Our coastal survey company maps cables, pipelines and harbour beds, and its own workshop builds and repairs its vehicles.
We need a torpedo-shaped autonomous underwater vehicle that surveys without a tether.

1. Twelve a year. Aim for 30,000 euros each without the survey instruments, with no more than 1,000 euros of tooling for any one shape.
2. Rated for 200 m of seawater (IP68). It runs for 7 hours at a survey speed of 1.5 m/s.
3. 48 V system, to suit our chargers. A full charge takes at most 6 hours, with the hull closed.
4. It carries our instruments: two side-scan transducers of 379 x 74 x 10 mm, facing out to each side at 28° below level; a bottom profiler of 240 x 92 x 26 mm and a Doppler log with a 44 mm head, both facing down; a forward sonar of 50 x 60 x 44 mm; an inertial unit of 130 x 84 x 64 mm.
5. It lies in our deck cradles, which are cut for a round body of 200 mm.
6. It fits a storage bay 3.0 m long, 300 mm wide and 500 mm high, and weighs under 85 kg in air.
7. For air freight and repair it comes apart with hand tools into lengths under 900 mm.
8. It controls yaw, pitch and roll, and still steers at harbour speed. Whatever turns is guarded against quay walls and hands.
9. Loss of power or a leak sends it to the surface. Switched off on deck, it is safe to handle.
10. At the surface its aerials stay 75 mm clear of calm water, also after an emergency ascent.
11. The towing point holds 2.2 kN ahead, the hand-lifting point 730 N upward, and the aerials' housing 100 N upward.
12. It can be switched off, and its corrosion protection renewed, from outside.

## Design

**What 200 m and 85 kg fix**

The sea presses with 2.0 MPa. On a 200 mm body that is 2.0 × π × 100² = 63 kN along the hull.

The vehicle must weigh slightly less than the water it displaces, so the mass limit is also a limit on volume. Each 100 mm of 200 mm hull displaces 3.2 kg. I settle on 2,095 mm of dry hull between a flooded nose of 225 mm and a flooded tail of 360 mm. It displaces 75.7 kg of seawater at an estimated 74.5 kg, which leaves 1.2 kg to float it.

Energy: drag is about ½ × 1025 × 1.5² × 0.0314 × 0.5 = 18 N. With half lost at the propeller and a quarter in motor and driver, that takes about 72 W. Instruments and computer take 66 W. With control, conversion and seal friction I allow 170 W, or 1.2 kWh for 7 hours. Four packs of 48 V and 10.5 Ah hold 2.0 kWh.

**Layouts weighed**

| Choice | Taken | Rejected, and why |
|---|---|---|
| Dry hull | five tubes, 255 to 535 mm | one tube of 2,095 mm: breaks the 900 mm limit |
| Hull joint | 3 mm acetal cord in matching grooves | bolted flanges: inward they stop the tube sliding over its rack, outward they foul the cradle |
| Steering | four vanes in the propeller's jet | fins in the open stream: about twice the area at 1.5 m/s, and unguarded |
| Ballast release | electromagnet that lets go | motor-driven latch: needs power at the wrong moment |
| Nose, tail, mast | sintered nylon | laminated shells: a mould for each shape breaks the tooling limit |

**A 7 mm wall and joints that slide**

The tubes are 6061-T6, 7 mm thick. The long-tube buckling pressure, which ignores the rings' help, is 70,000/(4 × 0.91) × (7/96.5)³ = 7.3 MPa, 3.7 times the working pressure. A 5 mm wall gives 2.6 MPa, only 1.3 times. At the seal land 5.5 mm of wall remains: 2.0 × 100/5.5 = 36 MPa.

The tubes butt, so the sea's end load bypasses the cord. Contact is narrowest on the bulkheads' collars, at under 70 MPa. The front bulkhead is 20 mm thick: 1.24 × 2.0 × 86²/20² = 46 MPa, about double at the edge of a port hole.

The cord carries handling and towing: 2,200 N over 3 × 558 mm is 1.3 MPa, or about 5 at the keel with the moment of a pull 131 mm below the axis, against some 50 of shear strength. Two O-rings seal each side. Outside fittings use blind bosses and sealed ports, welded into the tubes before the sockets are bored.

**Propeller and vanes**

| Axis | Needs | Has |
|---|---|---|
| Propeller | 0.5 N m (54 W at about 1,100 rpm), plus seal friction | motor 1.6 N m rated, 3.2 peak; coupling 5 N m |
| Each vane | 22 N × 10 mm = 0.22 N m in a 4.6 m/s jet, plus seal friction | 3.0 N m at centre, 1.95 at 25° |

The motor drives directly, so there is no gearbox to seal or service. A thick aluminium tube leads its heat to the wet bulkhead: 167 × 0.0031/0.05 = 10 W/K, so 100 W of loss costs about 10 K before the joints.

Each vane has its own 2 N m servo in the dry hull; opposite deflections control roll. A 6 mm shaft runs through the tail and a strut into the ring, where a fork moves a tiller. The fork turns 32.8° for 25° of vane. The ring encloses propeller and vanes.

At 200 m the sea pushes the 10 mm propeller shaft inward with 157 N, which clips pass to two 6000 bearings. All shaft seals are rated for 30 bar against 20.

**Ballast that falls without being told**

A hatch under the nose carries a 1.0 kg weight, 8.6 N in seawater. The weight pulls on the magnet with 8.6 × 36/78 = 4 N and a spring plunger with 15 × 65/78 = 12.5 N. The magnet holds 55 N. When the current stops, the hatch opens and the weight falls out. On deck, a pin screwed in from port holds the hatch shut.

**Towing, lifting and aerials**

The hook hangs on two 8 mm pins in a block on the front bulkhead. A 2.2 kN pull puts about 2.2 kN on each lower M6 screw, against 9 kN of proof load. The hook's tongue sees 2,200 × 74/1,260 = 129 MPa at the lower pin, against 205 of yield. The handle, taken as a beam between its inner screws, sees about 100 MPa, against 240 of yield.

The aerials sit in a clear capsule whose top is 162 mm above the hull. It stands on a sealed tube and a post 112 mm apart.

**Materials and processes at twelve a year**

| Pieces | Material | Process |
|---|---|---|
| Tubes, rings, bulkheads, seal housings | aluminium 6061-T6 | turned, then milled |
| Handle, hook block, tray brackets, anode lugs, fresh-water keels | aluminium 6061-T6 | milled |
| Trays, stern panel, sonar arms | aluminium 5052-H32 | laser cut, bent where needed |
| Nose, tail cone, ring, mast, hatch, propeller, vanes | PA12 | laser-sintered |
| Keels; hook | stainless steel 316 | milled; laser cut |
| Shafts, stocks, drop weight, deck pin | stainless steel 316 | turned |
| Forks | phosphor bronze | milled, broached |
| Armature | stainless steel 430 | turned, coated |
| Capsule and dome | acrylic | turned, polished |
| Nose cap; profiler spacer; tray frames | acetal | turned; milled; laser cut |

Turning asks for round sections with open ends. Sintering allows closed bulges and lugs but leaves loose fits, so bushes are bonded in and the deck pin's holes are reamed. Nylon also swells, so disc springs keep about 540 N on each of the tail's four tie rods.

Motor, servos, packs, instruments, seals, bearings and anodes are bought.

**Wiring that parts with the hull**

No cable runs outside the skin. Transducer leads pass through the ports under their fittings. Power and the control bus run to port and most network cables to starboard, tied to the trays. Each joint has a loop of slack, so two sections part by a hand's width before a plug is pulled. The packs share one fused bus.

**Building and servicing**

The rear bulkhead comes first, with shafts, motor and servos. The flooded tail goes on behind it and the drive tube slides over the front. Then each ring follows with its loaded tray, is wired, and has its tube slid over and locked. Front bulkhead, hook, sonar, nose and ballast close the bow. The anodes are screwed in last, from outside. To open a joint, one screw and one cord come out, and two blades in notches part the tubes. Nose and tail cone slide off only once their anodes are out, because these reach into the openings.

**Check against the brief**

The model does not yet include five changes named below: it still has the shorter mast, and it lacks the bars at the tail, the fresh-water keels, the warning on the switch plate, and the servos' current limit or stronger couplers.

1. Cost: not costed; parts and hours have to be priced before release. The tooling limit decides sintered nylon. No shape needs a mould; broach and fixtures are still to be priced against 1,000 euros.
2. 200 m: to be tested; tubes and front bulkhead hold by calculation. Rear bulkhead, softened metal at the welds and capsule still have to be calculated. 7 hours at 1.5 m/s: to be tested; 170 W would give 11.9 hours.
3. 48 V: met. Whether the buyer's chargers give 54.6 V and the pilot signal has to be asked. Charging: to be tested; 42 Ah at 12 A is 3.5 hours plus the final taper.
4. Instruments: met, all carried at the stated angles.
5. 200 mm body: met; the belly is clear for cradles at 510 to 750 and 1,450 to 1,590 mm from the nose.
6. Bay: met, at 2,680 long, 235 wide and 412 high. Mass: 74.5 kg estimated, to be weighed.
7. Lengths: met; the longest is 759 mm, with nose and ring left on. The 504 Wh packs fly as dangerous goods; their maker has to show the UN 38.3 tests.
8. Steering: three-axis control is in place; low-speed response is to be tested. It cannot hover. Guarding: met against quay walls; missed for hands, which can still reach the blades from ahead, between the struts, and from astern, past the vanes. Before release both openings need bars set too close for a finger to reach blades or vanes; the thrust and the steering force they cost have to be tested.
9. Ascent: to be tested, above all nose down. After the drop 2.1 kg of lift remains, so more than about 2 litres of leakage sinks it. Deck safety: met while the pin is in. Without it, switching off drops the weight; the switch plate has to warn of this before release.
10. Aerials: estimated at 120 mm, and 88 mm after a drop, to be tested. Missed with 0.15 litre in the drive section as well: about 60 mm, because dropping bow ballast lowers the stern. These heights leave out the front anode's lug, whose 0.05 kg at the bow lifts the stern a little. Before release the mast has to grow by more than the missing 15 mm; how much more has to be worked out, as its added weight above water, the new bars at the tail and water that still leaks in on the way up lower the stern too.
11. Towing and lifting points: met by calculation. Capsule: met by calculation, with 116 N on its post: about 11 MPa where the M3 screw bears on nylon, against some 45.
12. Outside switch: met. Anodes: met for all seven, five on the tubes and one at each end, on a lug behind an opening in nose or tail. Screwed straight to the front bulkhead, the front one would need the nose taken off; its lug is 52 mm long, to bring it ahead of the nose's locking cord.

Trade-offs I accept, the couplers apart:
- The handle is near the bow, so a level lift needs slings.
- A steering shaft winds up about 4° at 2 N m, unseen by the servo's sensor.
- The servo couplers are rated for 2 N m, but a stalled servo gives 3. This stays open: the servos need a current limit, or stronger couplers.
- In fresh water the vehicle sinks on its steel keels. A second pair of the same shape in aluminium, for fresh water only, has to come in the box. They save 2.0 kg, so 73.9 − 72.5 = 1.4 kg floats it there; at sea they would leave 3.2 kg. They lighten the bow more than the stern, so the aerials' height has to be tested with them.

design.py (build123d, millimetres) builds the pieces and their assembly, and ends with product, the parts list, where each made piece names the folder of its shop programs. Its other words: bodies: what moves as one, the first standing still; joins: how the copies of a body hold; joints: a tree, each at 0 in the pose drawn; stops: copies that meet at the end of a range; followers: pushed along until they touch; order: each copy with the way it comes from, and how far; show: about six seconds of the product at work; stands: false if it is held, hung or bolted down; yearly: how many are made in a year; spec: the ratings, loads, sizes and flows of such a product; drives: what moves each axis; balances: it walks, flies, swims or balances; harnesses: wires and cables with their ends, holds and runs, cut to length; tolerances: datums, sizes and fits that matter, by piece. Part 1 of 5:

FILE: design.py
"""Autonomous underwater survey vehicle: five dry modules of 200 mm between a flooded nose and a flooded tail
a ducted propeller, and four vanes in its jet. Hull pieces are built with the nose toward +x; the vehicle heads along -y.
A station is a distance aft of the nose face;
a clock angle runs round the hull from the top (0) over starboard (90) to the keel (180)."""

from collections import namedtuple
from functools import cache
from math import atan, cos, degrees, dist, pi, radians, sin, tan

from build123d import *


# ---------------------------------------------------------------- holes
# A hole goes down the -z of its place. thread: length tapped, d being the thread's size; sink: countersink diameter;
# counter: counterbore (diameter, depth); blind: with a flat floor.
# A profile is a list of (along the axis, radius[, radius of the arc that ends there]).
Bore = namedtuple("Bore", "at d depth thread sink counter reamed pitch blind", defaults=(0, 0, None, False, 0, False))
COARSE = {3: 0.5, 4: 0.7, 5: 0.8, 6: 1, 8: 1.25}
CLEAR = {3: 3.4, 4: 4.5, 5: 5.5, 6: 6.6}
AFT, FORE, FLIP = Rot(0, -90, 0), Rot(0, 90, 0), Rot(180, 0, 0)
TO_STARBOARD, TO_PORT = Rot(90, 0, 0), Rot(-90, 0, 0)
UP = (Align.CENTER, Align.CENTER, Align.MIN)
DOWN = (Align.CENTER, Align.CENTER, Align.MAX)
# A dowel that only clocks a piece lies in a slot that points at the dowel or spigot that places it: play across, travel each way
DOWEL_PLAY, DOWEL_TRAVEL = 0.02, 0.5
EDGE_BREAK, SEAM_BREAK = 0.3, 0.2  # on cut edges that a hand meets, and on the rims of the hull's tubes


def tapped(at, size, length, pitch=0):
    pitch = pitch or COARSE[size]
    return Bore(at, size, length + 2.5 * pitch, length, pitch=pitch)


def dowelled(at, size, depth):
    return Bore(at, size, depth, reamed=True, blind=True)


def radial(x, clock=0, radius=0):
    """A place on a piece that shares the hull's axis, with z pointing outward."""
    return Pos(x, 0, 0) * Rot(clock, 0, 0) * Pos(0, 0, radius)


def polar(radius, angle):
    return radius * cos(radians(angle)), radius * sin(radians(angle))


def corners(length, width):
    return [Pos(i * length / 2, j * width / 2) for i in (1, -1) for j in (1, -1)]


def mirrored(profile, about=0):
    return [(2 * about - a, r) for a, r in profile]


# ---------------------------------------------------------------- hull
AXIS_Z = 150
HULL_R, HULL_WALL = 100, 7  # rated for 200 m of seawater; the wall leaves 1.5 a side for boring the seal lands
BORE_R = HULL_R - HULL_WALL
NOSE_SEAM, TAIL_SEAM = 225, 2320
MODULES = {"battery": (NOSE_SEAM, 715), "navigation": (715, 1115), "sonar": (1115, 1530),
           "control": (1530, 2065), "drive": (2065, TAIL_SEAM)}  # flush joints
QUARTERS, DIAGONALS = (0, 90, 180, 270), (45, 135, 225, 315)

# Module joint, measured from the tube's end: clocking screw, acetal locking cord, two O-rings in 189 H8/f7.
# The test vacuum, drawn through the vent port, pulls the joints home; two blades twisted in the notches part them
LOCK_R, SEAL_R, SKIRT_R = 95.5, 94.5, 86
SPIGOT_LENGTH, SPIGOT_PLAY = 44, 0.05
REBATE, REBATE_R = 2, 96.6  # a ring's ridge stops in it with the cord's grooves in line; the tubes' ends still butt
TUBE_RIM = [(SEAM_BREAK, HULL_R), (0, HULL_R - SEAM_BREAK)]
SOCKET = [(0, REBATE_R + 0.3), (0.3, REBATE_R), (REBATE, REBATE_R), (REBATE, LOCK_R + 0.3), (REBATE + 0.8, LOCK_R), (23, LOCK_R), (26, SEAL_R), (45, SEAL_R), (49, BORE_R)]
SPIGOT = [(22.9, LOCK_R - SPIGOT_PLAY), (25.9, SEAL_R - SPIGOT_PLAY), (42, SEAL_R - SPIGOT_PLAY), (SPIGOT_LENGTH, SEAL_R - 0.6)]
RIDGE = [(REBATE - SPIGOT_PLAY, REBATE_R - 0.25), (REBATE - SPIGOT_PLAY, LOCK_R - SPIGOT_PLAY)]
# The cord bears after 0.15 of travel. The clocking screw lies in a slot along the hull with 1 of travel each way, and takes no end load
CLOCK_SCREW_AT, CLOCK_SCREW_ANGLE, CLOCK_TRAVEL, CLOCK_SLOT, CLOCK_RECESS = 9, 205, 1, 4.1, (8.2, 2.3)
CORD_AT, CORD_D, CORD_GROOVE = 17.5, 3, 3.15
CORD_ANGLE, CORD_SLOT = 270, (44, 10)  # the cords are fed in from port, clear of keels and hook
CORD_ARC, CORD_TAB, CORD_EYE = (10, 335), (18, 8.5, 1.5), 4.5  # the pull tab lies flush in the slot, with room for a fingertip beyond it
PRY_NOTCH, PRY_AT = (14, 5), (0.5, 29)  # in each tube end, above and below on the port side
HULL_SEALS_AT, HULL_SEAL_GROOVE, HULL_SEAL_GLAND = (30.5, 37.5), 4.8, 2.8
SPIGOT_GROOVES = [(CORD_AT, CORD_GROOVE, LOCK_R - CORD_GROOVE / 2),
                  *((a, HULL_SEAL_GROOVE, SEAL_R - HULL_SEAL_GLAND) for a in HULL_SEALS_AT)]  # middle, width, floor radius
SOCKET_GROOVE_R = LOCK_R + CORD_GROOVE / 2
WEB_HALF, WEB_R = 14, 71
SKIRT = [(SPIGOT_LENGTH, SKIRT_R + 1), (SPIGOT_LENGTH - 1, SKIRT_R), (WEB_HALF, SKIRT_R)]
RING_INSIDE = [*SKIRT, (WEB_HALF, WEB_R + 1), (WEB_HALF - 1, WEB_R)]
COLLAR_R, COLLAR = 98.5, 4

# Blind bosses and sealed ports, welded into the tubes under each fitting
BOSS_D, BOSS_LENGTH, BOSS_THREAD = 16, 18, 11.6
PORT_D, PORT_LENGTH, PORT_BORE, PORT_LAND, PORT_THREAD, PORT_PITCH = 22, 20, 14, 9, 12, 1
SEAT_D, SEAT_LENGTH, SEAT_BORE, SEAT_HEAD = 46, 20, 36, 4.5
LEDGE, LEDGE_DEPTH, WELD_BEVEL = 1, 3.5, 3  # each insert's head lies on a ledge in the wall, which takes the sea's push off the weld
STEM_R, STEM_SEAL_AT, STEM_GROOVE, STEM_GROOVE_R, STEM_END = 6.95, -4.5, 2.5, 5.6, -21


def insert_profile(d, length):
    """A welded insert: its head has the drill's cone underneath, and the weld's bevel on top."""
    shank, head = d / 2 - 0.05, d / 2 + LEDGE - 0.05
    rim, root = (-LEDGE_DEPTH - (d / 2 + LEDGE - r) / tan(radians(59)) for r in (head, shank))
    return [(0, head - WELD_BEVEL), (-WELD_BEVEL, head), (rim, head), (root, shank), (0.5 - length, shank), (-length, shank - 0.5)]


BOSS_OUTSIDE, PORT_OUTSIDE = insert_profile(BOSS_D, BOSS_LENGTH), insert_profile(PORT_D, PORT_LENGTH)
BOSS_HOLES = [tapped(Pos(), 6, BOSS_THREAD)]
PORT_INSIDE = [(0, PORT_BORE / 2 + 0.5), (-1.2, PORT_BORE / 2), (-PORT_LAND, PORT_BORE / 2), (-PORT_LAND, PORT_THREAD / 2), (-PORT_LENGTH, PORT_THREAD / 2)]
SEAT_R = SEAT_D / 2 - 0.05  # a seal bead outside, and a 5 mm fillet inside
SEAT_OUTSIDE = [(0, SEAT_R), (-LEDGE, SEAT_R + LEDGE), (-SEAT_HEAD, SEAT_R + LEDGE), (-SEAT_HEAD, SEAT_R), (-SEAT_LENGTH, SEAT_R)]
SEAT_PIN, SEAT_HOLES = (2, 6), [dowelled(Pos(21, 0), 2, 4.5)]  # clocks the Doppler log
SEAT_INSIDE = [(0, SEAT_BORE / 2 + 0.6), (-1.5, SEAT_BORE / 2), (-SEAT_LENGTH, SEAT_BORE / 2)]

# ---------------------------------------------------------------- outside fittings
HANDLE_AT, HANDLE_LENGTH, HANDLE_HEIGHT, HANDLE_WIDTH, HANDLE_TOE = 473, 392, 53, 18, 13
GRIP_LENGTH, GRIP_HEIGHT, HANDLE_EDGE, HANDLE_SEAT = 220, 39, 3, 7
FOOT_SEAT, FOOT_WELL, WASHER = 5, 13, (6.4, 12, 1.6)
SLEEVE, SLEEVE_HOLE = (6.4, 8, FOOT_SEAT), 8.4  # takes the screw's clamp load through a nylon foot
HANDLE_SCREWS = (184, 143, -143, -184)
HANDLE_HOLES = [Bore(Pos(x, 0, HANDLE_HEIGHT), CLEAR[6], HANDLE_HEIGHT, counter=(10.5, HANDLE_HEIGHT - HANDLE_SEAT)) for x in HANDLE_SCREWS]

KEELS_AT, KEEL_LENGTH, KEEL_WIDTH, KEEL_DEPTH, KEEL_CORNER, KEEL_EDGE = (370, 2198), 228, 25, 40, 8, 2
KEEL_SCREWS, LONG_SEAT = (64, -13), 21
KEEL_HOLES = [Bore(Pos(x, 0, KEEL_DEPTH), CLEAR[6], KEEL_DEPTH, counter=(11, KEEL_DEPTH - LONG_SEAT)) for x in KEEL_SCREWS]
# Two drained pockets in its seat make the aft keel 0.4 kg lighter, so that the mast floats high when the bow has dropped its ballast
KEEL_POCKETS, KEEL_POCKET = [(25.5, 53), (-66, 82)], (16, 25)  # middle and length of each; width, depth
KEEL_DRAINS = [Bore(Pos(x, 0, KEEL_DEPTH), 4, KEEL_DEPTH - KEEL_POCKET[1]) for x, _ in KEEL_POCKETS]

DOPPLER_AT, DOPPLER_SCREWS, DOPPLER_FLANGE, DOPPLER_HEAD, DOPPLER_SEAL_AT = 814, (34, -34), (52, 4), (44, 13), -8
GUARD_LENGTH, GUARD_WIDTH, GUARD_DEPTH, GUARD_CORNER, GUARD_REACH, GUARD_BAR = 86, 54, 13.5, 12, 18, 2.5

PROFILER_AT, PROFILER, PROFILER_SCREWS, PROFILER_PORT = 1324, (240, 92, 26), (65, -65), 34
# A transducer's screws clamp steel sleeves, and wide washers hold its soft potting captive: bore, outside, length
PROFILER_SLEEVE, PROFILER_WASHER, ARRAY_SLEEVE, WIDE_WASHER = (6.4, 10, 20), (6.4, 18, 1.6), (4.3, 6, 5.5), (4.3, 12, 1)
SLEEVE_FLOAT = 1  # on the diameter: the stem alone places a transducer
SPACER_LENGTH, SPACER_WIDTH, SPACER_DEPTH, SPACER_HORN = 173, 50, 10, 2.5
SPACER_HOLES = [*(Bore(Pos(x, 0, -SPACER_HORN) * FLIP, PROFILER_SLEEVE[1] + SLEEVE_FLOAT, SPACER_DEPTH + SPACER_HORN, counter=(20, SPACER_HORN)) for x in PROFILER_SCREWS),
                Bore(Pos(PROFILER_PORT, 0, -SPACER_HORN) * FLIP, 14.5, SPACER_DEPTH + SPACER_HORN, counter=(26, SPACER_HORN))]

ARRAY_AT, ARRAY_ANGLES, ARRAY, ARRAY_PORT = 1791, (118, 242), (379, 74, 10), 161
BACKING, BACKING_CORNER, BACKING_SCREWS = (387, 80, 6), 4, (111, -144)
ARRAY_SCREWS = corners(352, 34)
WEDGE_Y, WEDGE_PEG, WEDGE_PEGS = (16, 39), (4, 4), (Pos(120, 30), Pos(-120, 30))  # two wedges bed each backing on the hull
WEDGE_SIDES = (Pos(), Rot(0, 0, 180))
BACKING_HOLES = [*(Bore(Pos(x, 0, BACKING[2]), CLEAR[6], BACKING[2], sink=13.6) for x in BACKING_SCREWS),
                 Bore(Pos(ARRAY_PORT, 0, BACKING[2]), 16, BACKING[2]), *(tapped(p * Pos(0, 0, BACKING[2]), 4, BACKING[2] + 2) for p in ARRAY_SCREWS),
                 *(Bore(side * p * Pos(0, 0, BACKING[2]), CLEAR[WEDGE_PEG[0]], BACKING[2]) for side in WEDGE_SIDES for p in WEDGE_PEGS)]

PINGER_AT, STUB_LENGTH, STUB_WIDTH, STUB_DEPTH, STUB_CORNER, STUB_SCREWS = 1908, 112, 36, 21, 10, (43, -43)
PINGER_D, PINGER_LENGTH = 16, 60

MODEM_AT, MODEM_D, MODEM_RISE, VENT_AT = 1672, 56, 23, 1612
BASE_AT, BASE_LENGTH, BASE_WIDTH, BASE_TOP = 1650, 156, 36, 2.5
SCREWED_STEM = [(STEM_END, PORT_THREAD / 2 - 0.7), (STEM_END + 0.7, PORT_THREAD / 2), (-PORT_LAND + 0.5, PORT_THREAD / 2),
                (-PORT_LAND + 0.5, STEM_R - 0.4), (-PORT_LAND + 1.3, STEM_R)]
VENT_OUTSIDE = [*SCREWED_STEM, (BASE_TOP, STEM_R), (BASE_TOP, 11), (BASE_TOP + 2, 11)]
VENT_TOP, VENT_SLOT, VENT_RELIEF = BASE_TOP + 7, (2, 2.5), (-PORT_LAND - 0.5, 2, 5.25)
VENT_DOME = [(VENT_TOP, 0), (BASE_TOP + 2, 11, -14.6)]
VALVE, VALVE_BITE, VALVE_SEAT, VENT_BORE = (8, 14), 0.03, -8, 5.5  # a relief valve in the plug lets the gas of a failing cell out; the sea presses it on its shoulder
VENT_INSIDE = [(VENT_TOP, VALVE[0] / 2 + 0.4), (VENT_TOP - 1.5, VALVE[0] / 2), (VALVE_SEAT, VALVE[0] / 2), (VALVE_SEAT, VENT_BORE / 2)]
CHARGE_AT, CHARGE_ANGLE = 1985, 315
HULL_ANODE, HULL_ANODES = (28, 8), [(s, ARRAY_ANGLES[1]) for s in (490, 940, 1320, 2002, 2170)]  # one on each tube, in a bare thread
LABEL_THICK = 0.6
NAME_PLATE, SWITCH_PLATE = (1683, 38.5, 40, 25), (1894, 33.5, 22, 16)  # station, clock, length, degrees of arc

MAST_AT, MAST_TOP = 1862, 108  # the mast's tube; heights above the hull
MAST_FOILS = [(-4, 36, 230, 38), (MAST_TOP, 38, 176, 34)]  # height, leading edge ahead of the tube, chord, thickness
MAST_SCREWS, MAST_SET_SCREWS, MAST_GROOVE_R = (-33, -83), (37, 65), 4
MAST_INSERTS = [Pos(0, -PORT_BORE / 2 - 8.5, z) * TO_STARBOARD for z in MAST_SET_SCREWS]
MAST_TUBE_END, MAST_TUBE_BORE, MAST_SHANK_R = -24, 6, 5.4
MAST_CLIP = (9, 18.5, 1.1)  # under the port, so that a pull on the capsule cannot lift the tube off its seal: groove diameter, outside, thickness
MAST_CLIP_GROOVE = (-PORT_LENGTH - 0.65, 1.3, MAST_CLIP[0] / 2)
POTTING = (2.8, 40)  # round the leads, and its length: a cracked capsule does not flood the hull
MAST_TUBE_OUTSIDE = [(MAST_TUBE_END, MAST_SHANK_R - 0.6), (MAST_TUBE_END + 0.6, MAST_SHANK_R), (-PORT_LAND, MAST_SHANK_R),
                     (-PORT_LAND, STEM_R - 0.4), (-PORT_LAND + 0.8, STEM_R), (2, STEM_R), (2.5, PORT_BORE / 2)]
CAPSULE_FRONT, CAPSULE_JOINT, CAPSULE_END, CAPSULE_RISE, CAPSULE_R = 1818, 1890, 2006, 130, 32
CAPSULE_BORE_R, CAPSULE_ROOM, LAP_R, LAP = 25, 76, 28.5, 5  # the halves are cemented on a lap
CAPSULE_LENGTH, DOME_LENGTH, CAPSULE_FOOT = CAPSULE_END - CAPSULE_JOINT, CAPSULE_JOINT - CAPSULE_FRONT, CAPSULE_RISE - CAPSULE_R
CAPSULE_OUTSIDE = [(-CAPSULE_LENGTH, 0), (CAPSULE_R - CAPSULE_LENGTH, CAPSULE_R, CAPSULE_R)]
CAPSULE_LAP = [(LAP - 0.1, LAP_R - 0.55), (LAP - 0.6, LAP_R - 0.05), (0, LAP_R - 0.05), (0, CAPSULE_R)]
CAPSULE_INSIDE = [(LAP - 0.1, CAPSULE_BORE_R + 0.5), (LAP - 0.6, CAPSULE_BORE_R), (-CAPSULE_ROOM + 8, CAPSULE_BORE_R), (-CAPSULE_ROOM, 17, -8), (-CAPSULE_ROOM, 0)]
DOME_OUTSIDE = [(DOME_LENGTH, 0), (DOME_LENGTH - CAPSULE_R, CAPSULE_R, -CAPSULE_R), (0, CAPSULE_R)]
DOME_STEP, DOME_BORE_R, DOME_ROOM = 13, 16, 54  # the wall is 16 thick round the mast tube
DOME_INSIDE = [(0, LAP_R), (LAP, LAP_R), (LAP, CAPSULE_BORE_R), (DOME_STEP, CAPSULE_BORE_R), (DOME_STEP, DOME_BORE_R + 2), (DOME_STEP + 2, DOME_BORE_R),
               (DOME_ROOM - 5, DOME_BORE_R), (DOME_ROOM, DOME_BORE_R - 5, 5), (DOME_ROOM, 0)]
# The capsule stands on two legs. The mast tube screws into the dome up to a shoulder and seals by an O-ring;
# a post in the solid aft end goes down into the mast, where a cross screw from port holds it
NECK_LAND, NECK_SEAL_AT, MAST_TUBE_TOP = 8, CAPSULE_FOOT + 4.2, CAPSULE_RISE - DOME_BORE_R
NECK_SHOULDER = CAPSULE_FOOT + NECK_LAND
MAST_TUBE_NECK = [(MAST_TUBE_TOP, PORT_THREAD / 2 - 0.7), (MAST_TUBE_TOP - 0.7, PORT_THREAD / 2), (NECK_SHOULDER, PORT_THREAD / 2),
                  (NECK_SHOULDER, STEM_R), (CAPSULE_FOOT - 1, STEM_R), (CAPSULE_FOOT - 1.5, PORT_BORE / 2)]
NECK_RELIEF = (NECK_SHOULDER + 0.8, 1.6, 5.3)
DOME_SOCKET = Bore(radial(CAPSULE_JOINT - MAST_AT, 180, CAPSULE_R), PORT_THREAD, 23, 20, 16.6, (PORT_BORE, NECK_LAND), pitch=PORT_PITCH)
POST_AT, POST_D, POST_THREAD, POST_DROP, POST_SCREW_DROP, POST_SEAT = 1974, 6, 16, 30, 22, 5.2
POST = Pos(MAST_AT - POST_AT, 0, CAPSULE_FOOT)
POST_SCREW = Pos(0, POST_SEAT, -POST_SCREW_DROP) * TO_PORT
POST_HOLES = [tapped(POST_SCREW * Pos(0, 0, POST_D / 2 - POST_SEAT), 3, POST_D + 1.5)]
CAPSULE_HOLES = [tapped(radial(CAPSULE_JOINT - POST_AT, 180, CAPSULE_R), POST_D, POST_THREAD + 2)]
BEACON_AT, BEACON_BOARD, BEACON_SCREWS, BEACON_DROP = 1918, (80, 44), (Pos(22, 0), Pos(-9, 0)), 10

# ---------------------------------------------------------------- nose
CAP_SEAM, CAP_R, CAP_PILOT_R, CAP_SCREW_R, CAP_SCREW_COUNT, CAP_SEAT = 21, 65.5, 41, 48, 9, 13.5
CAP_OUTSIDE = [(0, 0), (-8, 52, -175), (-CAP_SEAM + 1, CAP_R, -24), (-CAP_SEAM, CAP_R)]
CAP_PILOT = [(-CAP_SEAM - 6, CAP_PILOT_R - 1), (-CAP_SEAM - 5.2, CAP_PILOT_R - 0.2), (-CAP_SEAM, CAP_PILOT_R - 0.2), (-CAP_SEAM, CAP_R)]
CAP_INSIDE = [(-CAP_SEAM - 6, 36), (-9, 36), (-9, 0)]  # leaves the forward sonar's window
CAP_ANGLES = [360 / CAP_SCREW_COUNT * k for k in range(CAP_SCREW_COUNT)]
CAP_VENT = Bore(radial(0, -16, CAP_SCREW_R) * FORE, 4, 34)
CAP_HOLES = [*(Bore(radial(0, a, CAP_SCREW_R) * FORE, CLEAR[4], CAP_SEAM, counter=(8, CAP_SEAT)) for a in CAP_ANGLES), CAP_VENT._replace(depth=CAP_SEAM)]
NOSE_LINE = [(CAP_SEAM, CAP_R), (40, 79), (68, 90), (105, 96.5), (160, 99.5), (NOSE_SEAM, HULL_R)]  # station, radius
FAIRING_WALL, FAIRING_FLANGE, FAIRING_PLAY = 4.5, 10, 0.4
NOSE_LAND, NOSE_SCREW_AT, NOSE_CORD_AT, WET_FACE, WET_RECESS_R = 24, 10.5, 19, 6, 78  # ahead of the seam
NOSE_GROOVE = 3.5  # sintered, so wider than the turned ones
FRONT_WET_OUTSIDE = [(NOSE_LAND, LOCK_R - 1.05), (NOSE_LAND - 1, LOCK_R - SPIGOT_PLAY), (COLLAR, LOCK_R - SPIGOT_PLAY), (COLLAR, COLLAR_R), (0, COLLAR_R)]
FRONT_WET_INSIDE = [(NOSE_LAND, WET_RECESS_R + 1), (NOSE_LAND - 1, WET_RECESS_R), (WET_FACE, WET_RECESS_R), (WET_FACE, 0)]
BULKHEAD_SPIGOT = [(0, COLLAR_R), (0, LOCK_R - SPIGOT_PLAY), *SPIGOT]
BULKHEAD_INSIDE = [*SKIRT, (WEB_HALF, 0)]

HINGE_AT, HINGE_DROP, HINGE_PIN, KNUCKLE_R, KNUCKLE_WIDTH, LUG_R = 131, 110.5, 4, 10, 22, 5
HOOK_THICK, HOOK_TONGUE, TONGUE_TOP = 8, (168, 199), 15
HOOK_TOP = HULL_R + 0.3
HOOK_LINE = [(HINGE_AT, HINGE_DROP - LUG_R + 0.3), (HINGE_AT - LUG_R + 0.3, HINGE_DROP, LUG_R - 0.3), (HINGE_AT, HINGE_DROP + LUG_R - 0.3, LUG_R - 0.3),
             (HINGE_AT + 3, HINGE_DROP + LUG_R), (151, HINGE_DROP + LUG_R),
             (209, 148.5), (215, AXIS_Z, 14), (220, AXIS_Z), (227, 143, 7), (218, 138, 7), (212, 140.5), (211, 121, -10.5), (222, 123), (247, 108), (247, HOOK_TOP),
             (HOOK_TONGUE[1], HOOK_TOP), (HOOK_TONGUE[1], TONGUE_TOP), (HOOK_TONGUE[0], TONGUE_TOP), (HOOK_TONGUE[0], HOOK_TOP), (143, HOOK_TOP)]  # station, depth under the axis
WET_STATION = NOSE_SEAM - WET_FACE
BLOCK, BLOCK_DROP, BLOCK_SLOT = (50, 40, 58), 45, (32, HOOK_THICK + 0.2)
BLOCK_SCREWS, BLOCK_DOWELS = ([(side * 12, z) for z in heights for side in (1, -1)] for heights in ((10, -22), (-6,)))
HOOK_PIN, HOOK_PIN_AT, HOOK_PIN_DROPS = (8, BLOCK[1]), sum(HOOK_TONGUE) / 2, (25, 57)
HOOK_PIN_POSITION = 0.02  # both pins carry load, so neither lies in a slot: each piece's two holes are reamed in one set-up, within this zone
HOOK_PIN_HOLES = [Bore(Pos(HINGE_AT - HOOK_PIN_AT, -HOOK_THICK / 2, HINGE_DROP - d) * TO_STARBOARD, HOOK_PIN[0], HOOK_THICK, reamed=True) for d in HOOK_PIN_DROPS]
HOOK_HOLES = [*HOOK_PIN_HOLES, Bore(Pos(0, -HOOK_THICK / 2, 0) * TO_STARBOARD, HINGE_PIN, HOOK_THICK, reamed=True)]
BLOCK_END_HOLES = [Bore(Pos(BLOCK[0], y, z) * FORE, CLEAR[6], BLOCK[0]) for y, z in BLOCK_SCREWS]
BLOCK_PIN_HOLES = [Bore(Pos(WET_STATION - HOOK_PIN_AT, -BLOCK[1] / 2, BLOCK_DROP - d) * TO_STARBOARD, *HOOK_PIN, sink=HOOK_PIN[0] + 1, reamed=True) for d in HOOK_PIN_DROPS]
DOWEL = (4, 12)
DOWEL_HOLE = (DOWEL[0], DOWEL[1] / 2 + 1.5)
BLOCK_FOOT_DOWELS = [dowelled(Pos(0, y, z) * AFT, *DOWEL_HOLE) for y, z in BLOCK_DOWELS]
FRONT_DOWEL_HOLE, FRONT_DOWEL_SLOT = (dowelled(Pos(WET_FACE, y, z - BLOCK_DROP) * FORE * Rot(0, 0, 90), *DOWEL_HOLE) for y, z in BLOCK_DOWELS)
HATCH_FROM, HATCH_TO, HATCH_WIDTH, HATCH_THICK, HATCH_GAP, HATCH_OPEN = 35, 130, 62, 3, 1, 125
WEIGHT_AT, WEIGHT_D, WEIGHT_LENGTH, WEIGHT_DROP = 95, 50, 69, 86  # 1 kg
WEIGHT_TAPER, WELL_R, WELL_FLARE = (30, 4), 25.7, (20, 27)  # a tapered top in a flared well does not jam when the nose is down
WEIGHT_OUTSIDE = [(WEIGHT_LENGTH, WEIGHT_D / 2 - WEIGHT_TAPER[1] - 1), (WEIGHT_LENGTH - 1, WEIGHT_D / 2 - WEIGHT_TAPER[1]), (WEIGHT_LENGTH - WEIGHT_TAPER[0], WEIGHT_D / 2),
                  (2, WEIGHT_D / 2), (0, WEIGHT_D / 2 - 2)]
# The deck pin screws in from port, through a horn on the hatch, and keeps hatch and weight in while the power is off. Horn and guide are
# reamed with the hatch pressed home, so the pin's taper lifts the armature against the magnet and squeezes its pad.
# Its knob has an eye for the red streamer; it is taken out at launch
HORN_R, HORN_WIDTH, HORN_Y, HORN_THICK, HORN_ARC = 42, 12, 33, 6, (10, 78)  # about the hinge, from straight ahead
DECK_PIN_Y = 58
DECK_PIN = Rot(0, -69, 0) * Pos(HORN_R, DECK_PIN_Y, 0) * TO_PORT  # its shoulder, from the hinge
DECK_PIN_LENGTH, DECK_PIN_BORE, DECK_PIN_THREAD, DECK_PIN_RELIEF, DECK_INSERT_SEAT = 35, 4, (5, 7.5), (-0.8, 1.6, 1.95), (6, 9)
DECK_PIN_R = DECK_PIN_BORE / 2 - 0.03
DECK_PIN_SHANK = [(-DECK_PIN_LENGTH, 1), (4 - DECK_PIN_LENGTH, DECK_PIN_R), (-DECK_PIN_THREAD[1], DECK_PIN_R), (0.55 - DECK_PIN_THREAD[1], DECK_PIN_THREAD[0] / 2),
                  (0, DECK_PIN_THREAD[0] / 2), (0, 4), (16, 4), (16, 5.5), (16.5, 6)]
DECK_PIN_KNOB, DECK_PIN_HOLES = [(24, 5.5), (23.5, 6)], [Bore(Pos(6, 0, 20) * FORE, 3, 12)]
NOSE_HINGE = Pos(-HINGE_AT, 0, -HINGE_DROP)
HORN_HOLES = [Bore(DECK_PIN * Pos(0, 0, HORN_Y + HORN_THICK / 2 - DECK_PIN_Y), DECK_PIN_BORE, HORN_THICK, sink=DECK_PIN_BORE + 1, reamed=True)]
GUIDE_HOLES = [Bore(NOSE_HINGE * DECK_PIN * Pos(0, 0, -DECK_INSERT_SEAT[1]), DECK_PIN_BORE, DECK_PIN_LENGTH + 3, reamed=True)]  # runs out into the weight's well
MAGNET_AT, MAGNET_D, MAGNET_LENGTH, MAGNET_DROP, MAGNET_ROOF, MAGNET_LEAD = 53, 25, 20, 70, 4, 8.5
MAGNET_TURN, PLUG_WINDOW = -25, (17, 4.5)  # the lead lies in a window of the pocket that passes its moulded plug: width, and from the magnet's axis
# The armature is coated all over, and its blind thread is sealed, so the sea reaches no bare iron. Its screw clamps only the stem:
# it rocks on a sponge pad until it lies flat. With the deck pin out, the hatch sinks by the float on to the washer
ARMATURE_D, ARMATURE_THICK, ARMATURE_STEM, ARMATURE_FLOAT = MAGNET_D + 1, 5, (7, 6), 0.4
ARMATURE_PAD, PAD_SQUEEZE = (7.5, 16, 3), 0.8
ARMATURE_OUTSIDE = [(-ARMATURE_STEM[1], ARMATURE_STEM[0] / 2 - 0.3), (0.3 - ARMATURE_STEM[1], ARMATURE_STEM[0] / 2), (0, ARMATURE_STEM[0] / 2),
                    (0, ARMATURE_D / 2 - 0.5), (0.5, ARMATURE_D / 2)]
ARMATURE_RIM = [(ARMATURE_THICK, ARMATURE_D / 2 - 0.5), (ARMATURE_THICK - 0.5, ARMATURE_D / 2)]
ARMATURE_HOLES = [tapped(Pos(0, 0, -ARMATURE_STEM[1]) * FLIP, 4, 6.2)]
# A spring plunger throws the hatch off the magnet when the current stops
PLUNGER_AT, PLUNGER_Y, PLUNGER_DROP, PLUNGER, PLUNGER_PIN, PLUNGER_STROKE, PLUNGER_PROUD, ANVIL_R = 66, 21, 82, (8, 20), (4, 10), 3, 1, 3
SONAR_AT, SONAR_RISE, SONAR, SONAR_TILT, SONAR_LOCK = 72, 14, (50, 60, 44), 15, 16
SHEET, BEND_R = 2.5, 2.5
ARM_HEIGHT, ARM_FOOT, ARM_SCREWS = 40, 26, [(17, 11), (17, -11)]
WET_SOCKETS, DEPTH_SENSOR = [(22, 56), (-22, 56)], (-40, -35)  # y, z on the front bulkhead
WET_SOCKET_LENGTH = 24
ANODE, ANODE_CLOCK, ANODE_GAP = (25, 20), ARRAY_ANGLES[1], 3  # one in each flooded end, in line with the hull's anodes
# The front anode stands on a lug of the bulkhead that brings it ahead of the nose's cord, behind an opening in the nose: it is changed from outside
FRONT_LUG, FRONT_SEAT_R, FRONT_RISE = (18, 26, 52), 76, 39
FRONT_LUG_PLACE = radial(WET_FACE, ANODE_CLOCK, FRONT_SEAT_R - FRONT_LUG[0] / 2) * FORE * Rot(0, 0, 180)
LUG_SCREWS, FRONT_SEAT = (Pos(0, 8.5), Pos(0, -8.5)), tapped(Pos(FRONT_LUG[0] / 2, 0, FRONT_RISE) * FORE, 6, 11)
FRONT_LUG_HOLES = [Bore(p * Pos(0, 0, FRONT_LUG[2]), CLEAR[4], FRONT_LUG[2]) for p in LUG_SCREWS]
G_QUARTER = (13.157, 1.337)  # G1/4, ISO 228
FRONT_PLATE = WET_FACE + WEB_HALF
FRONT_ARM_HOLES = [tapped(Pos(WET_FACE, side * (SONAR[1] / 2 + y), SONAR_RISE + z) * FORE, 5, 11) for side in (1, -1) for y, z in ARM_SCREWS]
FRONT_PORTS = [*(tapped(Pos(WET_FACE, y, z) * FORE, PORT_THREAD, FRONT_PLATE + 2, PORT_PITCH) for y, z in WET_SOCKETS),
               tapped(Pos(WET_FACE, *DEPTH_SENSOR) * FORE, G_QUARTER[0], FRONT_PLATE + 3, G_QUARTER[1])]
FRONT_FACE_HOLES = [*(tapped(Pos(WET_FACE, y, z - BLOCK_DROP) * FORE, 6, 11.5) for y, z in BLOCK_SCREWS), *FRONT_ARM_HOLES, *FRONT_PORTS,
                    *(tapped(FRONT_LUG_PLACE * p, 4, 10) for p in LUG_SCREWS)]


def clock_hole(x):
    return tapped(radial(x, CLOCK_SCREW_ANGLE, LOCK_R), 4, 9)


RING_RIM_HOLES = [clock_hole(CLOCK_SCREW_AT), clock_hole(-CLOCK_SCREW_AT)]
FRONT_RIM_HOLES = [clock_hole(NOSE_SCREW_AT), clock_hole(-CLOCK_SCREW_AT)]
REAR_RIM_HOLES = [clock_hole(CLOCK_SCREW_AT)]

# ---------------------------------------------------------------- tail
TAIL_END = 2470
TAIL_LINE = [(TAIL_SEAM, HULL_R), (2370, 97), (2420, 86), (2450, 73), (TAIL_END, 61)]
STEER_R, BULGE_R = 76, 23
TIE_ROD_R, TIE_NUT_SEAT, TIE_ROD_LENGTH = 44, 2478, 180
DISC_SPRING, DISC_COUNT, DISC_STACK = (6.2, 12.5, 0.7), 8, 6.6  # free 8 high: 540 N on each rod, and 400 to 670 N as the nylon shrinks and swells by 0.4
RING_FRONT, VANE_AT, RING_END, RING_R, DUCT_R = 2572, 2638, 2680, 93.5, 68
RING_SEAM = (82.2, 83.8, 1.5)  # the groove round the ring's face: radii, depth
STRUT_WIDTH, STRUT_DEPTH, STRUT_MIDDLE_R = 12, 20, 78
HUB_END, HUB_R, STERN_PILOT_R = 2581, 16, 30
STATORS = [(-17, 32, 7), (-101, 18, 5)]  # spokes from the hub to each strut: middle, chord, thickness
NOZZLE_SCREW_R, NOZZLE_SCREW_SEAT = 83, 2618.5
PROP_AT, PROP_D, PROP_PITCH, PROP_BLADES, PROP_HUB, PROP_PIN_AT = 2595, 132, 110, 3, 24, 2584.5
BLADE = [(13, 22, 6), (28, 32, 5), (44, 40, 4), (58, 44, 3), (68, 44, 2.4)]  # radius, chord, thickness
VANE_FOILS = [(18, 9, 36, 8), (66.5, 13, 48, 11)]  # radius, leading edge ahead of the stock, chord, thickness
VANE_RANGE, VANE_PIN_R, VANE_BUSH_R = 25, 58, 67.3
VANE_PIN, VANE_PIN_WAY = (2.5, 16), Rot(0, 0, 20) * FORE  # nearly along the chord, where it has most nylon to bear on
VANE_HOLES = [Bore(VANE_PIN_WAY * Pos(0, 0, 14), VANE_PIN[0], 32)]
FORK_ARM, TILLER_ARM, BALL_D, TILLER_D, STOCK_HEAD_R = 10.5, 16, 7, 5, 5.5
FORK_AT, FORK_THICK, FORK_WIDTH, FORK_TIP, FORK_SQUARE = 2620, 5, 12, 14, 4.5
FORK_PLAY, SQUARE_BAND = 0.03, 0.02  # a side, off the shaft's square, whose flats are held to this band each way; the nut clamps the fork
SHAFT_SQUARE = FORK_SQUARE - 2 * FORK_PLAY
FORK_FLOAT = 2  # the nylon tail's length strays and swells against the steel shafts
STEER_RANGE = round(degrees(atan(TILLER_ARM / FORK_ARM * sin(radians(VANE_RANGE)))), 1)
TILLER_R = STEER_R + FORK_ARM
FORK_POCKET = [(-3.9, -5.6), (-3.9, 5.6, 6.8), (9, 14), (15.6, 7.5), (15.6, -7.5), (9, -14)]
FORK_SLOT, FORK_SLOT_FROM = BALL_D + 0.2, 6.5
VANE_LUG_R, VANE_LUG_LENGTH, STOCK_COVER = 5.7, 9, 2.1
STOCK_OUTSIDE = [(-42.5, 2.55), (-42.1, 2.95), (-19.4, 2.95), (-19.4, 2.98), (-4, 2.98),
                 (-4, STOCK_HEAD_R), (3.5, STOCK_HEAD_R), (4, STOCK_HEAD_R - 0.5)]  # from the tiller's axis
STOCK_HOLES = [Bore(Pos(STOCK_HEAD_R, 0, 0) * FORE, TILLER_D, 2 * STOCK_HEAD_R, reamed=True),
               Bore(Pos(0, 0, VANE_PIN_R - TILLER_R) * VANE_PIN_WAY * Pos(0, 0, 3), VANE_PIN[0], 6)]
TILLER_OUTSIDE = [(TILLER_ARM + BALL_D / 2, 0), (TILLER_ARM, BALL_D / 2, -BALL_D / 2), (TILLER_ARM - 2.1, 2.8, -BALL_D / 2), (TILLER_ARM - 3.6, 1.8), (TILLER_ARM - 4.8, 1.8),
                  (STOCK_HEAD_R + 0.5, BALL_D / 2), (STOCK_HEAD_R, BALL_D / 2), (STOCK_HEAD_R, TILLER_D / 2 + 0.02), (-4.5, TILLER_D / 2 + 0.02), (-5, TILLER_D / 2 - 0.2)]  # the shank is knurled
SMALL_BUSH, LARGE_BUSH = (6.15, 8, 15), (10.15, 12, 15)
GLUE_PLAY = 0.3  # the bushes are bonded into their sintered seats, lined up on a mandrel

# Drive group on the rear bulkhead
REAR_WET, REAR_DRY, REAR_PILOT_R = TAIL_SEAM + 10, TAIL_SEAM - WEB_HALF, 95
REAR_WET_OUTSIDE = [(TAIL_SEAM - REAR_WET, REAR_PILOT_R - 0.8), (TAIL_SEAM - REAR_WET + 0.8, REAR_PILOT_R), (-COLLAR, REAR_PILOT_R), (-COLLAR, COLLAR_R), (0, COLLAR_R)]
# Each shaft has two lip seals in a row with grease between them, a ring outside each that backs the next or keeps grit off, and a circlip over all
# bearing and seal: (outside, width); their circlips: (groove diameter, groove width, thickness, depth of the lugs)
# clip: (groove diameter, outside, thickness); o_ring: (bore, cord, groove width)
Gland = namedtuple("Gland", "shaft pilot flange body bearing seal circlip seal_circlip clip o_ring screw screw_r angles")
CARTRIDGE = Gland(6, 20, 35, 21, (15, 5), (16, 5), (15.7, 1.1, 1, 3.7), (16.8, 1.1, 1, 3.8), (5, 11, 0.7), (17.5, 1.5, 2), 3, 14, (90, 270))
HOUSING = Gland(10, 36, 58, 32, (26, 8), (22, 6), (27.2, 1.3, 1.2, 4.5), (23, 1.1, 1, 4.2), (8, 16, 1), (32.5, 2, 2.65), 4, 23.5, QUARTERS)
PILOT_LENGTH, GLAND_FLANGE, GLAND_TOP, BEARINGS_FROM, GLAND_SEAL_AT = 22, 4, 22.5, -17.5, -4.5
BEARING_SPACER, SEAL_RING, SEALS_TO = 1.5, 2, 19  # the spacer keeps the circlip's lugs out of the plane of the shaft's clip
CIRCLIP_AT = BEARINGS_FROM - BEARING_SPACER
SHORT_PILLAR, LONG_PILLAR, PILLAR_R, PILLAR_TURN = 50, 120, 72, 8
PLATE_R, PLATE_THICK = 91.5, 5
PLATE_AT = REAR_DRY - SHORT_PILLAR - PLATE_THICK
MOTOR_D, MOTOR_LENGTH, MOTOR_PILOT, MOTOR_SCREW_R, MOTOR_SHAFT = 60, 110, 26, 22, (8, 25)
SERVO, SERVO_OFFSET, SERVO_TOP, SERVO_EAR, SERVO_SKEW = (20, 40, 38), 10, 10, 2.5, 10
SERVO_SCREWS = [Pos(0, SERVO_OFFSET) * p for p in corners(10, 48)]  # a standard-size servo
COUPLER_AT, COUPLER, COUPLING_AT, COUPLING = 2277, (14, 22, 6), 2278, (25, 30, 8)  # diameter, length, set screws from the middle
SHAFT_FLAT, SHAFT_TURN, SQUARE_LEAD = (0.5, 11), 26, 0.3  # the propeller shaft stands with its set screws between a coupler and a pillar
STEER_SHAFT_FROM, STEER_SHAFT_TO, PROP_SHAFT_FROM, PROP_SHAFT_TO = COUPLER_AT + 1, 2630.5, COUPLING_AT + 1, 2620
PROP_THREAD_FROM = PROP_AT + PROP_HUB / 2  # the washer seats on the shoulder, so the nut does not rely on nylon
SERVO_PLACES = [Rot(0, 0, -a) * Pos(STEER_R, 0) * Rot(0, 0, SERVO_SKEW) for a in QUARTERS]
PILLAR_PLACES = [Pos(*polar(PILLAR_R, a + PILLAR_TURN)) for a in DIAGONALS]
MOTOR_SCREWS = [Pos(*polar(MOTOR_SCREW_R, a)) for a in QUARTERS]
# The mount, bedded in heat paste at both ends, leads the motor's 100 W of loss to the wet bulkhead with 10 W/K
MOUNT_R, MOUNT_SCREWS = (28, 42), [Pos(*polar(35, a - 20)) for a in QUARTERS]
# Its ends are spigots, 84 H7/g6 in bulkhead and plate, and a dowel at each end clocks it. The servos' windows are milled in one set-up
# with the plate's recess, and each servo is screwed down only once it sits in its coupler: the shafts are in line within 0.1
MOUNT_RECESS, MOUNT_PLAY, MOUNT_DOWEL, MOUNT_DOWEL_AT, MOUNT_DOWEL_PROUD, SERVO_PLAY = 1.5, 0.015, (6, 12), Rot(0, 0, 115) * Pos(35, 0), 3.5, 0.05
MOUNT_ENDS, MOUNT_LENGTH = (-MOUNT_RECESS, SHORT_PILLAR + MOUNT_RECESS), SHORT_PILLAR + 2 * MOUNT_RECESS
MOUNT_EDGE = [(MOUNT_ENDS[0], MOUNT_R[1] - 0.4), (MOUNT_ENDS[0] + 0.4, MOUNT_R[1] - MOUNT_PLAY)]
MOUNT_DOWELS = [MOUNT_DOWEL_AT * Pos(0, 0, z) * way for z, way in zip(MOUNT_ENDS, (FLIP, Pos()))]
MOUNT_HOLES = [*(Bore(p * Pos(0, 0, MOUNT_ENDS[1]), CLEAR[5], MOUNT_LENGTH) for p in MOUNT_SCREWS), Bore(MOUNT_DOWELS[1], MOUNT_DOWEL[0], MOUNT_LENGTH, reamed=True)]
PLATE_WEB = PLATE_THICK - MOUNT_RECESS
MOUNT_WINDOWS = [Bore(Rot(0, 0, SHAFT_TURN) * Pos(MOUNT_R[1], 0, COUPLING_AT + side * COUPLING[2] - PLATE_AT - PLATE_THICK) * FORE, 10, 16) for side in (-1, 1)]
PLATE_HOLES = [*(Bore(p * Pos(0, 0, thick), CLEAR[size], thick) for places, size, thick in ((PILLAR_PLACES, 5, PLATE_THICK), (MOUNT_SCREWS, 5, PLATE_WEB), (MOTOR_SCREWS, 4, PLATE_WEB)) for p in places),
               Bore(MOUNT_DOWEL_AT * Pos(0, 0, PLATE_WEB), MOUNT_DOWEL[0], PLATE_WEB, reamed=True),
               *(tapped(p * ear * Pos(0, 0, PLATE_THICK), 3, PLATE_THICK + 1.5) for p in SERVO_PLACES for ear in SERVO_SCREWS)]


def gland_screws(g):
    return [Pos(*polar(g.screw_r, a)) for a in g.angles]


def gland_holes(g):
    return [Bore(p * Pos(0, 0, GLAND_FLANGE), CLEAR[g.screw], GLAND_FLANGE) for p in gland_screws(g)]


def seal_seats(g):
    return [SEALS_TO - k * (g.seal[1] + SEAL_RING) for k in (2, 1)]


def gland_profiles(g):
    """Outside and bore from the dry end, then outside and bore from the wet end."""
    pilot, seat, seal, web = g.pilot / 2 - 0.02, g.bearing[0] / 2, g.seal[0] / 2, g.shaft / 2 + 0.25
    shoulder, floor = BEARINGS_FROM + 2 * g.bearing[1], seal_seats(g)[0]
    return ([(-PILOT_LENGTH, pilot - 0.4), (1 - PILOT_LENGTH, pilot), (0, pilot), (0, g.flange / 2), (GLAND_FLANGE, g.flange / 2)],
            [(-PILOT_LENGTH, seat + 0.3), (0.5 - PILOT_LENGTH, seat), (shoulder, seat), (shoulder, seat - 1.2), (shoulder + 2, seat - 1.2), (shoulder + 2, web)],
            [(GLAND_TOP, g.body / 2 - 0.5), (GLAND_TOP - 0.5, g.body / 2), (GLAND_FLANGE, g.body / 2), (GLAND_FLANGE, g.flange / 2)],
            [(GLAND_TOP, seal + 0.3), (GLAND_TOP - 0.8, seal), (floor, seal), (floor, web)])


def gland_grooves(g):
    """The O-ring's groove outside, and the two circlips' inside."""
    return ((GLAND_SEAL_AT, g.o_ring[2], g.pilot / 2 - 0.8 * g.o_ring[1]), (CIRCLIP_AT - g.circlip[1] / 2, g.circlip[1], g.circlip[0] / 2),
            (SEALS_TO + g.seal_circlip[1] / 2, g.seal_circlip[1], g.seal_circlip[0] / 2))


def clip_seats(g):
    """Where the two clips on the shaft begin, on either side of the bearings."""
    return BEARINGS_FROM - g.clip[2], BEARINGS_FROM + 2 * g.bearing[1]


def shaft_grooves(g, start):
    return [(REAR_WET - start + z + g.clip[2] / 2 + side * 0.05, g.clip[2] + 0.1, g.clip[0] / 2) for z, side in zip(clip_seats(g), (1, -1))]


def wet_face(clock=0, radius=0):
    return radial(TAIL_SEAM - REAR_WET, clock, radius) * AFT


# The rear anode stands on a lug of the bulkhead and lies flush in an opening of the tail cone, in line with the hull's anodes:
# it is seen and changed from outside. Slots on the port side vent and drain the cone, and let a hose's jet and a borescope at the glands
ANODE_LUG, ANODE_SEAT_R, ANODE_RISE = (18, 26, 32), 78, 19
LUG_PLACE = wet_face(ANODE_CLOCK, ANODE_SEAT_R - ANODE_LUG[0] / 2)
ANODE_SEAT = tapped(Pos(ANODE_LUG[0] / 2, 0, ANODE_RISE) * FORE, 6, 11)
LUG_HOLES = [Bore(p * Pos(0, 0, ANODE_LUG[2]), CLEAR[4], ANODE_LUG[2]) for p in LUG_SCREWS]
RINSE_SLOT, RINSE_AT, RINSE_CLOCKS = (40, 10), 2358, (200, 298, 335)
PUNCH_D = 7  # a hole through the duct, on the same line, through which the drive pin is driven out
REAR_PLATE = REAR_WET - REAR_DRY

REAR_WET_HOLES = [*(Bore(wet_face(a, STEER_R), CARTRIDGE.pilot, REAR_PLATE, sink=CARTRIDGE.pilot + 1.2, reamed=True) for a in QUARTERS),
                  *(tapped(wet_face(a, STEER_R) * p, 3, 7.5) for a in QUARTERS for p in gland_screws(CARTRIDGE)),
                  *(tapped(wet_face() * p, 4, 10) for p in gland_screws(HOUSING)), *(tapped(LUG_PLACE * p, 4, 10) for p in LUG_SCREWS),
                  *(tapped(wet_face(a, TIE_ROD_R), 6, 14) for a in DIAGONALS)]
REAR_SEAT = WEB_HALF - MOUNT_RECESS
REAR_DRY_HOLES = [*(tapped(Pos(WEB_HALF, 0, 0) * AFT * p * FLIP, 5, 12) for p in PILLAR_PLACES), *(tapped(Pos(REAR_SEAT, 0, 0) * AFT * p * FLIP, 5, 10.5) for p in MOUNT_SCREWS)]
REAR_DOWEL_SLOT = dowelled(Pos(REAR_SEAT, 0, 0) * AFT * MOUNT_DOWEL_AT * FLIP, MOUNT_DOWEL[0], MOUNT_DOWEL_PROUD + 1.5)
REAR_SKIRT_R = 87  # clears the cartridges' bores
REAR_INSIDE = [*((a, r + REAR_SKIRT_R - SKIRT_R) for a, r in SKIRT), (WEB_HALF, MOUNT_R[1]), (REAR_SEAT, MOUNT_R[1])]
REAR_BORE = [(TAIL_SEAM - REAR_WET, HOUSING.pilot / 2 + 0.6), (TAIL_SEAM - REAR_WET + 1.5, HOUSING.pilot / 2), (REAR_SEAT, HOUSING.pilot / 2)]

# ---------------------------------------------------------------- racks and electrics
RACKS = ("battery", "navigation", "sonar", "control")
TRAY_HALF, TRAY_FLANGE, TRAY_FLANGE_FROM, TRAY_WEB_FROM, TRAY_RELIEF, TRAY_SETBACK = 82, 16, 26, 8, 3, 58
TAB_WIDTH, TAB_HEIGHT, TAB_SCREW = 14, 21, (75, 14)
# Two brackets hold each tray to its ring, and carry the loaded rack (15 N m) while its tube is off
TRAY_GAP, BRACKET_Y, BRACKET_WIDTH, BRACKET_BACK, BRACKET_SCREW_Z, BRACKET_FEET = 1, 70, 12, 10, 30, (9, 28)
BRACKET_LINE = [(0, 0), (36, 0), (36, 17), (BRACKET_BACK + 6, 17), (BRACKET_BACK, 23, 6), (BRACKET_BACK, 37), (0, 37)]
BRACKET_HOLES = [Bore(Pos(0, 0, BRACKET_SCREW_Z) * AFT, CLEAR[5], BRACKET_BACK), *(tapped(Pos(x, 0, 0) * FLIP, 5, 11) for x in BRACKET_FEET)]
RING_FACE_HOLES = [tapped(Pos(WEB_HALF, side * BRACKET_Y, BRACKET_SCREW_Z) * FORE, 5, 11.5) for side in (1, -1)]
# A frame's two lower feet lie in the bore as in a vee; a rubber bumper on each upper arm takes up the play
FRAME_THICK, FRAME_BAND, FRAME_FOOT, FRAME_FEET, FRAME_ARMS = 10, (56, 74), 30, (149, 211), (81, 279)
# The band dips under each row of transducer stems: as a tube slides on, their leads have 17 in which to turn
FRAME_NOTCHES, NOTCH_R, NOTCH_BAND = (*ARRAY_ANGLES, 180), 12, 12
BUMPER, BUMPER_STEM = (8, 3), (4, 6)
FRAME_FOOT_R, FRAME_ARM_R = BORE_R - 0.05, BORE_R - 0.85 * BUMPER[1]
BOARD, BOARD_RISE = 1.6, 8 - SHEET
SECTION_BOARD, POWER_BOARD, LEAK_BOARD = (90, 60), (125, 84), [(-17, -10), (18.5, -10), (26.5, 10), (-17, 10)]
BUS_NETS = ("+48V", "CANH", "LEAK", "GND", "CANL", "ARM")  # the electronics bus, from pin 1
SECTION_SCREWS, POWER_SCREWS, LEAK_SCREWS = corners(82, 52), corners(116, 75), (Pos(0, 5.5), Pos(0, -5.5))
LEAK_PLACE = Pos(0, -34.5, -62) * FORE  # one probe in each module, beside the row of bosses: 7 mm of water in the bilge, 0.15 litre at most, wets it
FRAME_HOLES = [*(tapped(Pos(FRAME_THICK, side * TAB_SCREW[0], TAB_SCREW[1]) * FORE, 4, FRAME_THICK + 2) for side in (1, -1)),
               *(tapped(Pos(FRAME_THICK, 0, 0) * LEAK_PLACE * p, 3, FRAME_THICK + 1.5) for p in LEAK_SCREWS)]
BUMPER_HOLES = [Bore(radial(FRAME_THICK / 2, a, FRAME_ARM_R), *BUMPER_STEM) for a in FRAME_ARMS]
PACK_LENGTH, PACK_R, PACK_HALF, PACK_FEET, PACK_SCREWS = 160, 80, 76, 4, corners(90, 136)
PACKS_AT, PACK_SOCKETS = (370, 612, 1428, 1950), {"fore": (15, -24), "aft": (40, -24)}
Unit = namedtuple("Unit", "station y size screws below", defaults=(False,))
UNIT_FEET = 3
UNITS = {"inertial unit": Unit(970, 0, (130, 84, 64), corners(110, 64)),
         "profiler processor": Unit(1245, 0, (85, 64, 40), corners(69, 48), True),
         "network switch": Unit(1415, 0, (70, 84, 26), corners(54, 64)),
         "modem unit": Unit(1675, 18, (70, 48, 28), corners(54, 32)),
         "computer": Unit(1822, 0, (90, 84, 32), corners(70, 64)),
         "side-scan processor": Unit(1743, -6, (110, 72, 42), corners(44, 56), True)}
UNIT_DOWEL, UNIT_DOWEL_SEAT, UNIT_DOWELS = (4, 10), 6, (Pos(55, 0), Pos(-55, 0))  # bottomed in the inertial unit's feet with retaining compound, which spares its gyros the press
TRAY_BOARDS = {"bow": (375, 0, SECTION_SCREWS), "middle": (842, 12, SECTION_SCREWS), "power": (1980, 0, POWER_SCREWS)}
COMPASS_AT, COMPASS_Y, COMPASS, COMPASS_SCREWS = 812, -32, (36, 20, 10), (Pos(12, 0), Pos(-12, 0))
LID_UNITS, LID_UNIT, LID_SCREWS = {"reserve battery": 21, "satellite unit": -21}, (56, 36, 20), (Pos(34, 0), Pos(-34, 0))  # y on the computer's lid
TRIM, TRIM_CORNER, TRIM_STUDS, TRIM_STUD = (126, 76, 4), 8, (Pos(30, 0), Pos(-30, 0)), 40
TRIM_STACKS = {"battery": (612, 2), "sonar": (UNITS["profiler processor"].station, 1)}  # station, plates: as it floats level with this payload
TIE_SLOT, TIE_BRIDGE, LANE = (7, 3), 10, 50
LANES = {"bus": (LANE, 3.2, (450, 590, 910, 1000, 1195, 1300, 1420, 1605, 1745, 1885)),  # y, z, stations of the cable ties
         "net": (-LANE, 3.4, (380, 480, 590, 800, 900, 990, 1195, 1300, 1605, 1700)),
         "battery": (LANE, -SHEET - 3.4, (790, 880, 970, 1210, 1270, 1620, 1710, 1800)),
         "side-scan": (UNITS["side-scan processor"].y, -SHEET - 2.2, (1605,))}
PANEL_AT, PANEL_R = PLATE_AT - LONG_PILLAR - SHEET, 80.5  # carries the stern board and the motor driver
STERN_BOARD_PLACE, DRIVER_PLACE = Pos(0, 0, 14) * FORE * Rot(0, 0, 90), Pos(0, 8, -38) * FORE * Rot(0, 0, 90)
DRIVER, DRIVER_SCREWS = (52, 34, 16), corners(40, 22)
PANEL_WINDOWS = [(24, 58), (-58, 24), (-8, -67), (58, -24), (16, -66)]  # y, z: one for each servo, one for the motor
PANEL_WINDOW, GROMMET_BORE = 16, 12


VEHICLE = Pos(0, 0, AXIS_Z) * Rot(0, 0, -90)


def hull_at(station, clock=0, radius=0):
    return VEHICLE * radial(-station, clock, radius)


def on_hull(station, clock=0):
    return hull_at(station, clock, HULL_R)


def within(module, station):
    return MODULES[module][0] < station < MODULES[module][1]


def tube_length(module):
    return MODULES[module][1] - MODULES[module][0]


def tray_span(module):
    """The stations of a tray's two ends."""
    return MODULES[module][0] + TRAY_SETBACK, MODULES[module][1] - WEB_HALF


BOSSES = [(at - x, clock) for at, clock, screws in (
    (HANDLE_AT, 0, HANDLE_SCREWS), *((at, 180, KEEL_SCREWS) for at in KEELS_AT), (DOPPLER_AT, 180, DOPPLER_SCREWS), (PROFILER_AT, 180, PROFILER_SCREWS),
    *((ARRAY_AT, a, BACKING_SCREWS) for a in ARRAY_ANGLES), (PINGER_AT, 180, STUB_SCREWS), (MAST_AT, 0, MAST_SCREWS)) for x in screws] + HULL_ANODES
PORTS = [(PROFILER_AT - PROFILER_PORT, 180), *((ARRAY_AT - ARRAY_PORT, a) for a in ARRAY_ANGLES), (MODEM_AT, 0), (VENT_AT, 0), (MAST_AT, 0), (CHARGE_AT, CHARGE_ANGLE)]


def tube_holes(module):
    """A tube's origin is the middle of its aft end."""
    aft = MODULES[module][1]
    return [Bore(radial(aft - s, clock, HULL_R), *size) for d, where in ((BOSS_D, BOSSES), (PORT_D, PORTS)) for size in ((d, HULL_WALL + 2), (d + 2 * LEDGE, LEDGE_DEPTH))
            for s, clock in where if within(module, s)]


def tray_holes(module):
    """(station, y, diameter) of each round hole in a tray's deck."""
    groups = [*((at, 0, PACK_SCREWS, CLEAR[5]) for at in PACKS_AT), *((u.station, u.y, u.screws, CLEAR[4]) for u in UNITS.values()),
              *((*board, 4.2) for board in TRAY_BOARDS.values()), (COMPASS_AT, COMPASS_Y, COMPASS_SCREWS, CLEAR[4]),
              *((at, 0, TRIM_STUDS, 6) for at, _ in TRIM_STACKS.values())]
    groups += [(tray_span(module)[1], side * BRACKET_Y, [Pos(x, 0) for x in BRACKET_FEET], CLEAR[5]) for side in (1, -1)]
    return [(at - p.position.X, y + p.position.Y, d) for at, y, screws, d in groups if within(module, at) for p in screws]


TRAY_DOWELS = [Pos(tray_span("navigation")[1] - UNITS["inertial unit"].station, 0) * p for p in UNIT_DOWELS]
TRAY_DOWEL_HOLE, TRAY_DOWEL_SLOT = Bore(TRAY_DOWELS[0], UNIT_DOWEL[0] + DOWEL_PLAY, SHEET, reamed=True), Bore(TRAY_DOWELS[1], UNIT_DOWEL[0], SHEET)


# ================================================================ sketches and features that pieces share
def outline(points, plane=Plane.XY):
    """A closed sketch through the points; a third number is the radius of the arc that ends at that point (positive: clockwise)."""
    with BuildSketch(plane, mode=Mode.PRIVATE) as sketch:
        with BuildLine():
            for a, b in zip(points, [*points[1:], points[0][:2]]):
                if len(b) > 2:
                    RadiusArc(a[:2], b[:2], b[2])
                elif a[:2] != b:
                    Line(a[:2], b)
        make_face()
    return sketch.sketch


def backward(profile):
    """The same profile, run the other way."""
    back = profile[::-1]
    return [back[0][:2], *((*b[:2], -a[2]) if len(a) > 2 else b[:2] for a, b in zip(back, back[1:]))]
